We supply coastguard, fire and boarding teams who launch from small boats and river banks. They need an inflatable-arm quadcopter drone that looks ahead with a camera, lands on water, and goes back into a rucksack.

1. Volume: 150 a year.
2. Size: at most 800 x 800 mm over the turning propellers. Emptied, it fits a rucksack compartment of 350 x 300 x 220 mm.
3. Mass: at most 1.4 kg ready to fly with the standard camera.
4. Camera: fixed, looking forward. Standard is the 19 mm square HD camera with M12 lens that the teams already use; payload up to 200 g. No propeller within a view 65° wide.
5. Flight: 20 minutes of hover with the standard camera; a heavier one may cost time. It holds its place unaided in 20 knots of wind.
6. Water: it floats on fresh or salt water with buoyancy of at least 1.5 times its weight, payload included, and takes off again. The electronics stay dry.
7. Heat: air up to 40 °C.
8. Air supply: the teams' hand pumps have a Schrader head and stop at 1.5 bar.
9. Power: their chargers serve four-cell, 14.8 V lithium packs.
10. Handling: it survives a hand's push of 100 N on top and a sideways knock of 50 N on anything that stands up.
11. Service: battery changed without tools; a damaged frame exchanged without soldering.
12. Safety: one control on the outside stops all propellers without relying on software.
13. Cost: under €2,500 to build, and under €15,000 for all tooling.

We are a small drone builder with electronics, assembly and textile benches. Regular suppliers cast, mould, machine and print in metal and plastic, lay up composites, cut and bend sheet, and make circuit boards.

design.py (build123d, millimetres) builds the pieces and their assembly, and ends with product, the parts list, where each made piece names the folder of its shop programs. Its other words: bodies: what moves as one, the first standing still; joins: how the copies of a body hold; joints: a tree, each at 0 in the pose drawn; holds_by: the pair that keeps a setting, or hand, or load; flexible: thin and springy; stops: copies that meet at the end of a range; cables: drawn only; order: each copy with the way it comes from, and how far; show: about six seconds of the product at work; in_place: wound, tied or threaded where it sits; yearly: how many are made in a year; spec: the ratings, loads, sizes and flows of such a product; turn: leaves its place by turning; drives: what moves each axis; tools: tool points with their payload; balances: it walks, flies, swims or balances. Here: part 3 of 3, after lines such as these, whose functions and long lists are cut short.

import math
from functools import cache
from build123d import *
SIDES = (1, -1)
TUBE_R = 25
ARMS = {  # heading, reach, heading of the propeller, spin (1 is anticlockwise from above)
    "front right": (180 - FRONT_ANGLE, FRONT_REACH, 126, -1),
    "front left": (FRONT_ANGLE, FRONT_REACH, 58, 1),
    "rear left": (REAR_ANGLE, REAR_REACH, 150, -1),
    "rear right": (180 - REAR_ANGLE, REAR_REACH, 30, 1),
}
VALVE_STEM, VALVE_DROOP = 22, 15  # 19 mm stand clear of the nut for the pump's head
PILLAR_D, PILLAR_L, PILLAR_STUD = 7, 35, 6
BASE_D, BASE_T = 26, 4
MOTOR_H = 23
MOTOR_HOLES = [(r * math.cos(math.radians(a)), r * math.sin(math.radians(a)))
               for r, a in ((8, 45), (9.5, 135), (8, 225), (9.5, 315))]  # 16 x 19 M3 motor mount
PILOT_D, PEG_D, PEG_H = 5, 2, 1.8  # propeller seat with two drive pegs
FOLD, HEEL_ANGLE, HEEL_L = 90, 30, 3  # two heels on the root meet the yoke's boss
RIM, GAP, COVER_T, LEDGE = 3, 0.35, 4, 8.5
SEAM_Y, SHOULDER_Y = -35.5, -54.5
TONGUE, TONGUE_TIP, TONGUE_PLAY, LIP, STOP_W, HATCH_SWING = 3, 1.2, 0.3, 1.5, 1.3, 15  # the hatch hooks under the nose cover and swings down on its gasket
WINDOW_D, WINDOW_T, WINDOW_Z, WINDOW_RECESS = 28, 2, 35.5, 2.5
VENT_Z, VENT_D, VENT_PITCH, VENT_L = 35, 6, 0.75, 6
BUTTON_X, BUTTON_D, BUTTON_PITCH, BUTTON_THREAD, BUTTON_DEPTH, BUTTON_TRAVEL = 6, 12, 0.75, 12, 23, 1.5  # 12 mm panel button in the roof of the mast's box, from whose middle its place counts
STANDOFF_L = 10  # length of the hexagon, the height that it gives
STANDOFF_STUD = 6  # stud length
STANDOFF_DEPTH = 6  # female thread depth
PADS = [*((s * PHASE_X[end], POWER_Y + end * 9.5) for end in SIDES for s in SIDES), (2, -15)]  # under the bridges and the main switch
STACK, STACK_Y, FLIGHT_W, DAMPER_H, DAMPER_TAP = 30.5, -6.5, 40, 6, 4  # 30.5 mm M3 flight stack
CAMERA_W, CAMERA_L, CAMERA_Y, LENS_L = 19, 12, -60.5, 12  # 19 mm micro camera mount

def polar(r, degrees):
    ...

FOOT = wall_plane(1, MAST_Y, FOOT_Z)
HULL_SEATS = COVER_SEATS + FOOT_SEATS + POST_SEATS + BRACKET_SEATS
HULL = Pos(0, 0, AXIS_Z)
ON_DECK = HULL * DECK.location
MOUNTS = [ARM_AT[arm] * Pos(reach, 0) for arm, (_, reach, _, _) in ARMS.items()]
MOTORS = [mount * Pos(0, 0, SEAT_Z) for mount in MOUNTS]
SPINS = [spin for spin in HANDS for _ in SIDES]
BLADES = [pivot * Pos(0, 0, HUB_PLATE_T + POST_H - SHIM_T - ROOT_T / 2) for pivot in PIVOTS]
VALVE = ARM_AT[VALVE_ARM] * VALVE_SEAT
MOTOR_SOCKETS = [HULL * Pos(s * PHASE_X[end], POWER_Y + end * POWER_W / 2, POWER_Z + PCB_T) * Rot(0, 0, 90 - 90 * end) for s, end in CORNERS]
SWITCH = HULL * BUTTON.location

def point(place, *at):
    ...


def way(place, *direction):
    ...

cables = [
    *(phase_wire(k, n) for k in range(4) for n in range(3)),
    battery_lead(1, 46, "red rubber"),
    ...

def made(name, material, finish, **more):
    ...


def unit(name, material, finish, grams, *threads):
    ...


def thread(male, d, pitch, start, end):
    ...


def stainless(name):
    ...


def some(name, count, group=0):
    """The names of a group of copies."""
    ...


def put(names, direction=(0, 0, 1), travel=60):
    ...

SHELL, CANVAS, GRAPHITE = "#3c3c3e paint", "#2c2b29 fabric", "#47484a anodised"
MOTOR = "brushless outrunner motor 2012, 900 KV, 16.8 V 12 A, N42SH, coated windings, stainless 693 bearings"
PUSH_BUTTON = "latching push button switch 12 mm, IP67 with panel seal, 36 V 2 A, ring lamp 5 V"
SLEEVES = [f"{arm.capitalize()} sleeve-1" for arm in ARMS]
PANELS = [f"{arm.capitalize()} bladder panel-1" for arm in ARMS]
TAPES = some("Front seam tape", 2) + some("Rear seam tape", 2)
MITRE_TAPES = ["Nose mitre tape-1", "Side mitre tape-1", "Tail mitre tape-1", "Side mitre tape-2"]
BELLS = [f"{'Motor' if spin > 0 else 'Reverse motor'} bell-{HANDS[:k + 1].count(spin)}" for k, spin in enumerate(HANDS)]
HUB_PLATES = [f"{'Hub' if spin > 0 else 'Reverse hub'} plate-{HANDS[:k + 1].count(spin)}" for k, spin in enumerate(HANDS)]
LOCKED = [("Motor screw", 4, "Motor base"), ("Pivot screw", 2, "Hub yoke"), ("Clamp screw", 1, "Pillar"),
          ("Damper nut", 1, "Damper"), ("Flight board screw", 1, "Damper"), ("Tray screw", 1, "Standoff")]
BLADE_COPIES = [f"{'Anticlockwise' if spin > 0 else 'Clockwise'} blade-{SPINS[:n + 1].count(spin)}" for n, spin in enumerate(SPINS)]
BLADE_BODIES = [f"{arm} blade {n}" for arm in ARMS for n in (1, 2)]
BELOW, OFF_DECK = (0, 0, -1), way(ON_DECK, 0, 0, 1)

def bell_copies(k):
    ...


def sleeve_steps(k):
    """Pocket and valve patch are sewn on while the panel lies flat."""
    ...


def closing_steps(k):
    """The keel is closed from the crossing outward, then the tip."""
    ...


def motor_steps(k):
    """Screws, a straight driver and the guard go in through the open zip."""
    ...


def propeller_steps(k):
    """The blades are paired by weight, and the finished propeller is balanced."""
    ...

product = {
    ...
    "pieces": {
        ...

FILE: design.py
        **made("Battery pad", "foam", "grey foam"),
        **made("Battery liner", "foam", "grey foam"),
        **made("Battery cushion", "foam", "grey foam"),
        **made("Clamp plate", "phenolic laminate", "black plastic"),
        **made("Tray", "phenolic laminate", "black plastic"),
        **made("Heat plate", "aluminium 5052-H32", "black anodised"),
        **made("Heat sink", "aluminium 6061-T6", "black anodised"),
        **made("Hub plate", "aluminium 6061-T6", GRAPHITE),
        **made("Reverse hub plate", "aluminium 6061-T6", GRAPHITE),
        **made("Hub yoke", "aluminium 6061-T6", GRAPHITE),
        **made("Clockwise blade", "PA6-GF30", "#505052 plastic"),
        **made("Anticlockwise blade", "PA6-GF30", "#505052 plastic"),
        **made("Power board", "FR4", "green plastic"),
        **made("Flight board", "FR4", "green plastic"),
        **made("GNSS board", "FR4", "green plastic"),
        "Motor base": unit(MOTOR, "aluminium 7075", GRAPHITE, 5, *(thread(False, 3, 0.5, (x, y, 0), (x, y, BASE_T)) for x, y in MOTOR_HOLES)),
        "Motor stator": unit(MOTOR, "silicon steel, epoxy coated", "blackened steel", 12),
        "Motor windings": unit(MOTOR, "copper", "copper", 9),
        **dict.fromkeys(("Motor bell", "Reverse motor bell"),
                        unit(MOTOR, "aluminium and nickel-plated mild steel", GRAPHITE, 13, thread(False, 2.5, 0.45, (0, 0, MOTOR_H + PEG_H), (0, 0, MOTOR_H + PEG_H - 5.2)))),
        "Motor magnets": unit(MOTOR, "neodymium", "nickel", 7),
        "Bearing outer ring": unit(MOTOR, "stainless steel 440C", "stainless steel", 0.6),
        "Bearing inner ring": unit(MOTOR, "stainless steel 440C", "stainless steel", 0.25),
        "Shaft clip": unit(MOTOR, "stainless steel", "stainless steel", 0.05),
        "Pivot washer": unit("ptfe washer 4.2 x 8 x 0.25", "ptfe", "black plastic", 0.02),
        "Pivot spring": {**unit("curved spring washer 4.2 x 8 x 0.12, 0.75 high", "stainless spring steel 301", "blackened steel", 0.03), "flexible": True},
        "Valve": unit("Schrader valve 8V1 with core, 25 long, on a stick-on TPU base", "brass and TPU", "brass", 7,
                      thread(True, 7.7, 0.794, (0, 0, -TUBE_R), (0, 0, -TUBE_R - VALVE_STEM))),
        "Valve nut": unit("rim nut 8V1", "brass", "brass", 1.2, thread(False, 7.7, 0.794, (0, 0, 0), (0, 0, 2.5))),
        "Tip zip": unit("closed-end polyester coil zip, size 5, 100 long, with locking slider and guard flap", "fabric", CANVAS, 3),
        **{f"{seam} mitre tape": unit("straight-woven polyester sail tape, non-stretch", "fabric", CANVAS, 0.8) for seam in ("Nose", "Side", "Tail")},
        "Mast spar": unit("pultruded carbon fibre tube 5 x 3 x 70", "carbon fibre", "black plastic", 1.4),
        "Valve cap": unit("sealing valve cap 8V1", "PA6", "black plastic", 0.4, thread(False, 7.7, 0.794, (0, 0, 0), (0, 0, 6.5))),
        "Window": unit("coated glass window 28 x 2", "glass", "#55585a glass", 3),
        "Vent": unit("PTFE membrane vent M6 x 0.75 with seal, IP67", "PA6", "black plastic", 0.6, thread(True, VENT_D, VENT_PITCH, (0, 0, 0), (0, 0, -VENT_L))),
        "Power switch": unit(PUSH_BUTTON, "stainless steel and PBT", "stainless steel", 5, thread(True, BUTTON_D, BUTTON_PITCH, (0, 0, 0), (0, 0, -BUTTON_THREAD))),
        "Power button": unit(PUSH_BUTTON, "stainless steel", "stainless steel", 0.8),
        "Switch nut": unit("panel nut M12 x 0.75", "brass", "nickel", 1.1, thread(False, BUTTON_D, BUTTON_PITCH, (0, 0, 0), (0, 0, 3))),
        "Thermal pad": unit("self-adhesive thermal gap pad 18 x 12 x 1.5, 3 W/mK", "silicone", "grey rubber", 0.8),
        "Motor socket": unit("Amass MR30PW 3-pole board socket, 30 A peak", "PA6 and brass", "yellow plastic", 1.8),
        "Motor plug": unit("Amass MR30 3-pole cable plug, 30 A peak", "PA6 and brass", "yellow plastic", 1.5),
        "Battery socket": unit("Amass XT60PW 2-pole board socket, 60 A peak", "PA6 and brass", "yellow plastic", 4),
        "Battery plug": unit("Amass XT60 2-pole cable plug, 60 A peak", "PA6 and brass", "yellow plastic", 3.5),
        "Battery": unit("lithium polymer battery pack 4S 14.8 V 4.5 Ah 15C, with protection, balancer, thermistor and pull tab", "lithium polymer", "blue plastic", 355),
        "Camera": unit("HD micro camera 19 x 19, M12 lens, 5 V 1 W", "aluminium and glass", "black plastic", 12,
                       *(thread(False, 2, 0.4, (s * CAMERA_W / 2, 0, 0), (s * (CAMERA_W / 2 - 4), 0, 0)) for s in SIDES)),
        "Video transmitter": unit("video transmitter module 5.8 GHz, 12 V 2 W, cooled through its base", "aluminium and FR4", "nickel", 7),
        "Radio receiver": unit("diversity control receiver module 2.4 GHz with telemetry, 5 V 0.5 W", "FR4 and tinplate", "nickel", 4),
        "Aerial": unit("self-adhesive dipole aerial 2.4 and 5.8 GHz, U.FL lead", "FR4", "black plastic", 1),
        "Damper": unit("anti-vibration standoff M3 x 6, stud and tapped hole", "steel and rubber", "black rubber", 0.9,
                       thread(True, 3, 0.5, (0, 0, 0), (0, 0, -4.5)), thread(False, 3, 0.5, (0, 0, DAMPER_H), (0, 0, DAMPER_H - DAMPER_TAP))),
        "Standoff": unit("male-female hexagon standoff M3 x 10 + 6, 5.5 across flats, brass", "brass", "brass", 2.23,
                         thread(True, 3, 0.5, (0, 0, -0.75), (0, 0, -STANDOFF_STUD)), thread(False, 3, 0.5, (0, 0, STANDOFF_L), (0, 0, STANDOFF_L - STANDOFF_DEPTH))),
        "Pillar": unit("round aluminium standoff M3 x 35 with stud, 7 across", "aluminium 6061", "black anodised", 3.5,
                       thread(True, 3, 0.5, (0, 0, 0), (0, 0, -PILLAR_STUD)), thread(False, 3, 0.5, (0, 0, PILLAR_L), (0, 0, PILLAR_L - 8))),
        "Thumb screw": unit("knurled thumb screw M3 x 10, with collar, head 12 x 7.5", "stainless steel 303", "stainless steel", 3.7, thread(True, 3, 0.5, (0, 0, 0), (0, 0, -10))),
        "Retaining washer": unit("nylon retaining washer for captive screws M3", "PA6", "black plastic", 0.02),
        "Mast O ring": {"bought": "ORING 8x2.5"},
        "Insert": {"bought": "INSERT M3x4"},
        "Long insert": {"bought": "INSERT M3x6"},
        "Box insert": {"bought": "INSERT M3x4"},
        "Small insert": {"bought": "INSERT M2x3"},
        "Vent nut": stainless("ISO4035 M6x0.75"),
        "Cover screw": stainless("ISO7380 M3x8"),
        "Mast screw": stainless("ISO7380 M3x8"),
        "Motor screw": unit("flanged button head screw ISO 7380-2 M3 x 10", "stainless steel 316", "stainless steel", 0.8, thread(True, 3, 0.5, (0, 0, 0), (0, 0, -10))),
        "Bracket screw": stainless("ISO7380 M3x8"),
        "Tray screw": stainless("ISO7380 M3x6"),
        "Flight board screw": stainless("ISO7380 M3x5"),
        "Box screw": stainless("ISO7380 M3x16"),
        "Clamp screw": stainless("ISO10642 M3x8"),
        "Pivot screw": stainless("ISO10642 M2x6"),
        "Heat plate screw": stainless("ISO10642 M2x6"),
        "Hub screw": {**stainless("ISO4762 M2.5x8"), "finish": "blackened steel"},
        "Radio screw": stainless("ISO4762 M2x6"),
        "Camera screw": stainless("ISO4762 M2x5"),
        "GNSS screw": stainless("ISO4762 M2x4"),
        "Damper nut": stainless("ISO4032 M3"),
        "Radio nut": stainless("ISO4032 M2"),
    },
    "bodies": {
        "airframe": ["Hull-1"],
        "button": ["Power button-1"],
        **{f"{arm} rotor": [*bell_copies(k), HUB_PLATES[k], f"Hub yoke-{k + 1}", f"Hub screw-{k + 1}",
                            *some("Pivot screw", 2, k), *some("Pivot washer", 2, k), *some("Pivot spring", 2, k)] for k, arm in enumerate(ARMS)},
        **{body: [copy] for body, copy in zip(BLADE_BODIES, BLADE_COPIES)},
    },

    "joins": [
        # The inserts are knurled and set with heat
        *([copy, "Hull-1", "press"] for copy in some("Insert", len(HULL_SEATS)) + some("Long insert", 4)),
        *([copy, "Battery hatch-1", "press"] for copy in some("Long insert", 2, 2)),
        *([copy, "Mast-1", "press"] for copy in some("Box insert", 4) + some("Small insert", 2)),
        *([copy, "Hull-1", "snap"] for copy in some("Wire seal", 4)),
        *([copy, "Hull-1", "glue"] for copy in ["Window-1", "Heat plate-1", "Heat sink-1", "Hatch gasket-1", "Nose gasket-1", "Battery pad-1",
                                               *some("Battery liner", 4), *some("Aerial", 3)]),
        ["Battery cushion-1", "Battery hatch-1", "glue"],
        *([f"Retaining washer-{n}", f"Thumb screw-{n}", "press"] for n in (1, 2)),
        *([copy, "Mast-1", "glue"] for copy in ("Mast spar-1", "Mast plug-1", "Mast box gasket-1")),
        *([copy, "Heat plate-1", "glue"] for copy in some("Thermal pad", len(PADS))),
        *([copy, SLEEVES[k], "sew"] for k in range(4)
          for copy in (SLEEVES[k - 1], MITRE_TAPES[k - 1], MITRE_TAPES[k], TAPES[k], f"Tip zip-{k + 1}", f"Tip closure-{k + 1}", f"Saddle pocket-{k + 1}",
                       "Anchor patch-1", "Crown patch-1")),
        ["Valve patch-1", SLEEVES[3], "sew"],
        *([copy, PANELS[k], "weld"] for k in range(4) for copy in (PANELS[k - 1], f"Bladder end-{k + 1}")),
        ["Valve-1", PANELS[3], "glue"],
        *([f"Guard patch-{n}", f"Saddle pocket-{n}", "glue"] for n in range(1, 5)),  # at its inboard end only: it lifts off the screws like a flap
        # Threads that spin or shake take a thread locker that a key undoes
        *([copy, f"{into}-{k + 1}", "glue"] for name, count, into in LOCKED for k in range(4) for copy in some(name, count, k)),
        *([f"Hub screw-{k + 1}", bell, "glue"] for k, bell in enumerate(BELLS)),
        *([f"Radio nut-{n}", f"Radio screw-{n}", "glue"] for n in (1, 2)),
        *([copy, "Power board-1", "solder"] for copy in ["Battery socket-1", *some("Motor socket", 4)]),
        # The plugs hold by their sprung contacts and are pulled by hand
        *([f"Motor plug-{n}", f"Motor socket-{n}", "press"] for n in range(1, 5)),
        ["Battery plug-1", "Battery socket-1", "press"],
    ],
    "joints": [
        *({"name": f"{arm} rotor", "type": "hinge", "on": "airframe", "moves": f"{arm} rotor", "at": motor.position, "axis": [0, 0, ARMS[arm][3]]}
          for arm, motor in zip(ARMS, MOTORS)),
        *({"name": f"{body} fold", "type": "hinge", "on": f"{body[:-8]} rotor", "moves": body, "at": at.position, "axis": [0, 0, -spin], "range": [-FOLD, FOLD],
           "holds_by": [f"Pivot spring-{n + 1}", BLADE_COPIES[n]]} for n, (body, at, spin) in enumerate(zip(BLADE_BODIES, BLADES, SPINS))),
        {"name": "power button", "type": "slide", "on": "airframe", "moves": "button", "at": SWITCH.position, "axis": [0, 0, -1], "range": [0, BUTTON_TRAVEL]},
    ],
    "stops": [{"joint": f"{body} fold", "at": s * FOLD, "between": [BLADE_COPIES[n], f"Hub yoke-{n // 2 + 1}"]} for n, body in enumerate(BLADE_BODIES) for s in SIDES],
    # Direct drive: 900 rpm/V is 0.0106 N m per ampere; 6 A for good, 12 A peak.
    # A rotor lifts 2.9 N at 7,500 rpm (0.035 N m, 3.7 A) and 6.7 N at its governed 11,300 rpm (0.08 N m, 7.9 A).
    "drives": [{"joint": f"{arm} rotor", "by": [f"Motor base-{k + 1}", BELLS[k]], "rated": 0.06, "peak": 0.125, "speed": 67800, "brake": False}
               for k, arm in enumerate(ARMS)],
    "tools": [{"on": "Camera bracket-1", "at": point(HULL, 0, CAMERA_Y, WINDOW_Z), "payload_kg": 0.2}],
    "balances": True,  # it flies and floats
    "cables": cables,
    "order": [
        *sleeve_steps(0),
        *(step for k in (1, 2, 3) for step in ({"group": f"sleeve {k + 1}", "steps": sleeve_steps(k)}, put(f"@sleeve {k + 1}", way(MOUNTS[k], 1, 0, 0)))),
        # The keels are still open here, so mitres and patches are sewn through one wall on a flat bed; they are drawn shut
        *({"put": [tape], "in_place": "threaded"} for tape in MITRE_TAPES),  # laid along the seam as it is sewn
        put("Crown patch-1", travel=20), put("Anchor patch-1", BELOW, 20),
        {"put": ["Valve-1"], "path": [way(VALVE, 0, 0, 34), way(VALVE, 280, 0, 0)]},  # stuck to the bladder beforehand, and comes in with it
        *(step for k in range(4) for step in closing_steps(k)),
        *(step for k in range(4) for step in motor_steps(k)),
        {"group": "bladder", "steps": [
            {"put": [PANELS[3]]},
            *(put(PANELS[k], way(MOUNTS[k], 1, 0, 0)) for k in range(3)),
            *(put(f"Bladder end-{k + 1}", way(MOUNTS[k], 1, 0, 0), 40) for k in range(4))]},
        {"put": ["@bladder"], "in_place": "threaded"},  # drawn in empty through the zips
        put("Valve nut-1", way(VALVE, 0, 0, -1), 30), put("Valve cap-1", way(VALVE, 0, 0, -1), 20),
        put(some("Tip zip", 4), BELOW, 20),  # sewn on with the keel, and zipped shut here
        {"group": "hull", "steps": [
            {"put": ["Hull-1"]},
            *(put(f"Insert-{n + 1}", way(seat, 0, 0, 1)) for n, seat in enumerate(HULL_SEATS)), put(some("Long insert", 4), BELOW, 20),
            *({"put": [f"Aerial-{k + 1}"], "path": [[-s * 6, 0, 0], [0, 4, 0], [-s * 8, 6, 0], [0, 0, 60]]} for k, s in enumerate(SIDES)),
            {"put": ["Aerial-3"], "path": [[-8, -12, 0], [0, 0, 60]]},
            put("Window-1", (0, -1, 0), 20), put("Vent-1", (0, 1, 0), 20), {"put": ["Vent nut-1"], "path": [[0, -12, 0], [0, 0, 50]]},
            put("Heat sink-1", BELOW, 30), {"put": ["Heat plate-1"], "path": [[0, 0, 8], [0, 24, 0], [0, 0, 50]]}, put(some("Heat plate screw", 2)),
            put(some("Pillar", 4), BELOW, 20), put(["Battery pad-1", *some("Battery liner", 4)]), put("Hatch gasket-1", OFF_DECK, 20),
            put(some("Wire seal", 4), BELOW, 20)]},  # each plug is passed up through its slot, and its seal pressed home after it
        put("@hull", travel=80),
        put("Clamp plate-1", BELOW, 20), put(some("Clamp screw", 4), BELOW, 20),
        {"put": ["Video transmitter-1"], "path": [[0, 0, 15], [0, 6, 0], [0, 0, 50]]}, put(some("Radio screw", 2, 1)),  # on heat paste, as the heat plate is
        {"group": "camera", "steps": [{"put": ["Camera bracket-1"]}, put("Camera-1", travel=30),
                                      *(put(f"Camera screw-{k + 1}", (s, 0, 0), 20) for k, s in enumerate(SIDES))]},
        {"put": ["@camera"], "path": [[0, 3.3, 0], [0, 0, 60]]}, put(some("Bracket screw", 2)),
        *({"put": [copy], "path": [[0, 0, 6], [0, 8, 0], [0, 0, 50]]} for copy in some("Thermal pad", len(PADS))),
        {"group": "power board", "steps": [{"put": ["Power board-1"]}, put(["Battery socket-1", *some("Motor socket", 4)], travel=20)]},
        {"put": ["@power board"], "path": [[0, 0, 0.5], [0, 35, 0], [0, 0, 50]]},
        put(some("Standoff", 4)),
        *({"put": [f"Motor plug-{k + 1}"], "path": [way(at, 0, 9, 0), [0, 0, 50]]} for k, at in enumerate(MOTOR_SOCKETS)),
        {"group": "tray", "steps": [
            {"put": ["Tray-1"]}, put(some("Damper", 4), travel=20), put(some("Damper nut", 4), BELOW, 20),
            put("Radio receiver-1", travel=20), put(some("Radio screw", 2), travel=20), put(some("Radio nut", 2), BELOW, 20),
            put("Flight board-1", travel=20), put(some("Flight board screw", 4), travel=20)]},
        put("@tray"), put(some("Tray screw", 4)),
        {"group": "mast", "steps": [
            {"put": ["Mast-1"]}, put("Mast spar-1", BELOW, 100), put("Mast plug-1", BELOW, 20), put(some("Box insert", 4) + some("Small insert", 2), travel=20),
            put("GNSS board-1", travel=20), put(some("GNSS screw", 2), travel=20),
            put("Mast box gasket-1", travel=20)]},
        put("Mast O ring-1", FOOT.z_dir, 10), put("@mast", FOOT.z_dir, 40), put(some("Mast screw", 4), FOOT.z_dir, 20),
        {"group": "mast box", "steps": [{"put": ["Mast box-1"]}, put(["Power switch-1", "Power button-1"], travel=30), put("Switch nut-1", BELOW, 40)]},
        put("@mast box", travel=40), put(some("Box screw", 4), travel=40),
        put("Nose gasket-1", OFF_DECK, 20), put("Nose cover-1", OFF_DECK, 20), put(some("Cover screw", 4), OFF_DECK, 20),
        put("Battery-1"), {"put": ["Battery plug-1"], "path": [[0, 8, 0], [0, 0, 50]]},
        put(some("Retaining washer", 2), OFF_DECK, 30),
        {"group": "hatch", "steps": [{"put": ["Battery hatch-1"]}, put([*some("Long insert", 2, 2), "Battery cushion-1"], way(ON_DECK, 0, 0, -1), 20)]},
        {"put": ["@hatch"], "turn": {"at": point(ON_DECK, 0, SEAM_Y - GAP, -LIP), "axis": [1, 0, 0], "angle": HATCH_SWING},
         "path": [way(ON_DECK, 0, *polar(TONGUE + 1, HATCH_SWING)), [0, 0, 30]]},
        put(some("Thumb screw", 2), way(ON_DECK, 0, 0, -1), 15),
        *(step for k, arm in enumerate(ARMS) for step in ({"group": f"{arm} propeller", "steps": propeller_steps(k)}, put(f"@{arm} propeller", travel=30), put(f"Hub screw-{k + 1}", travel=20))),
    ],
    "show": [
        {"move": {"power button": BUTTON_TRAVEL}, "seconds": 0.3},
        {"move": {f"{body} fold": 85 * SIDES[n % 2] for n, body in enumerate(BLADE_BODIES)}, "seconds": 1},
        {"move": {**{f"{body} fold": 0 for body in BLADE_BODIES}, **{f"{arm} rotor": 360 for arm in ARMS}}, "seconds": 1.5},
        {"move": {f"{arm} rotor": 3600 for arm in ARMS}, "seconds": 3.5, "steady": True},
    ],
    "spec": {
        "grams": 1200,
        "volts": 14.8,
        "watts": 155,
        "run_hours": 0.33,
        "flows": [{"of": "air", "bar": 1.5, "in": point(VALVE, 0, 1.6, 2 - TUBE_R - VALVE_STEM), "out": point(MOUNTS[1], 0, 0, 0), "bore": 1.5}],
        "loads": [*({"on": f"Hub yoke-{n}", "newtons": 7, "way": [0, 0, 1]} for n in range(1, 5)),
                  {"on": "Battery hatch-1", "newtons": 100, "way": [0, 0, -1]}, {"on": "Mast box-1", "newtons": 50, "way": [1, 0, 0]}],
    },
}
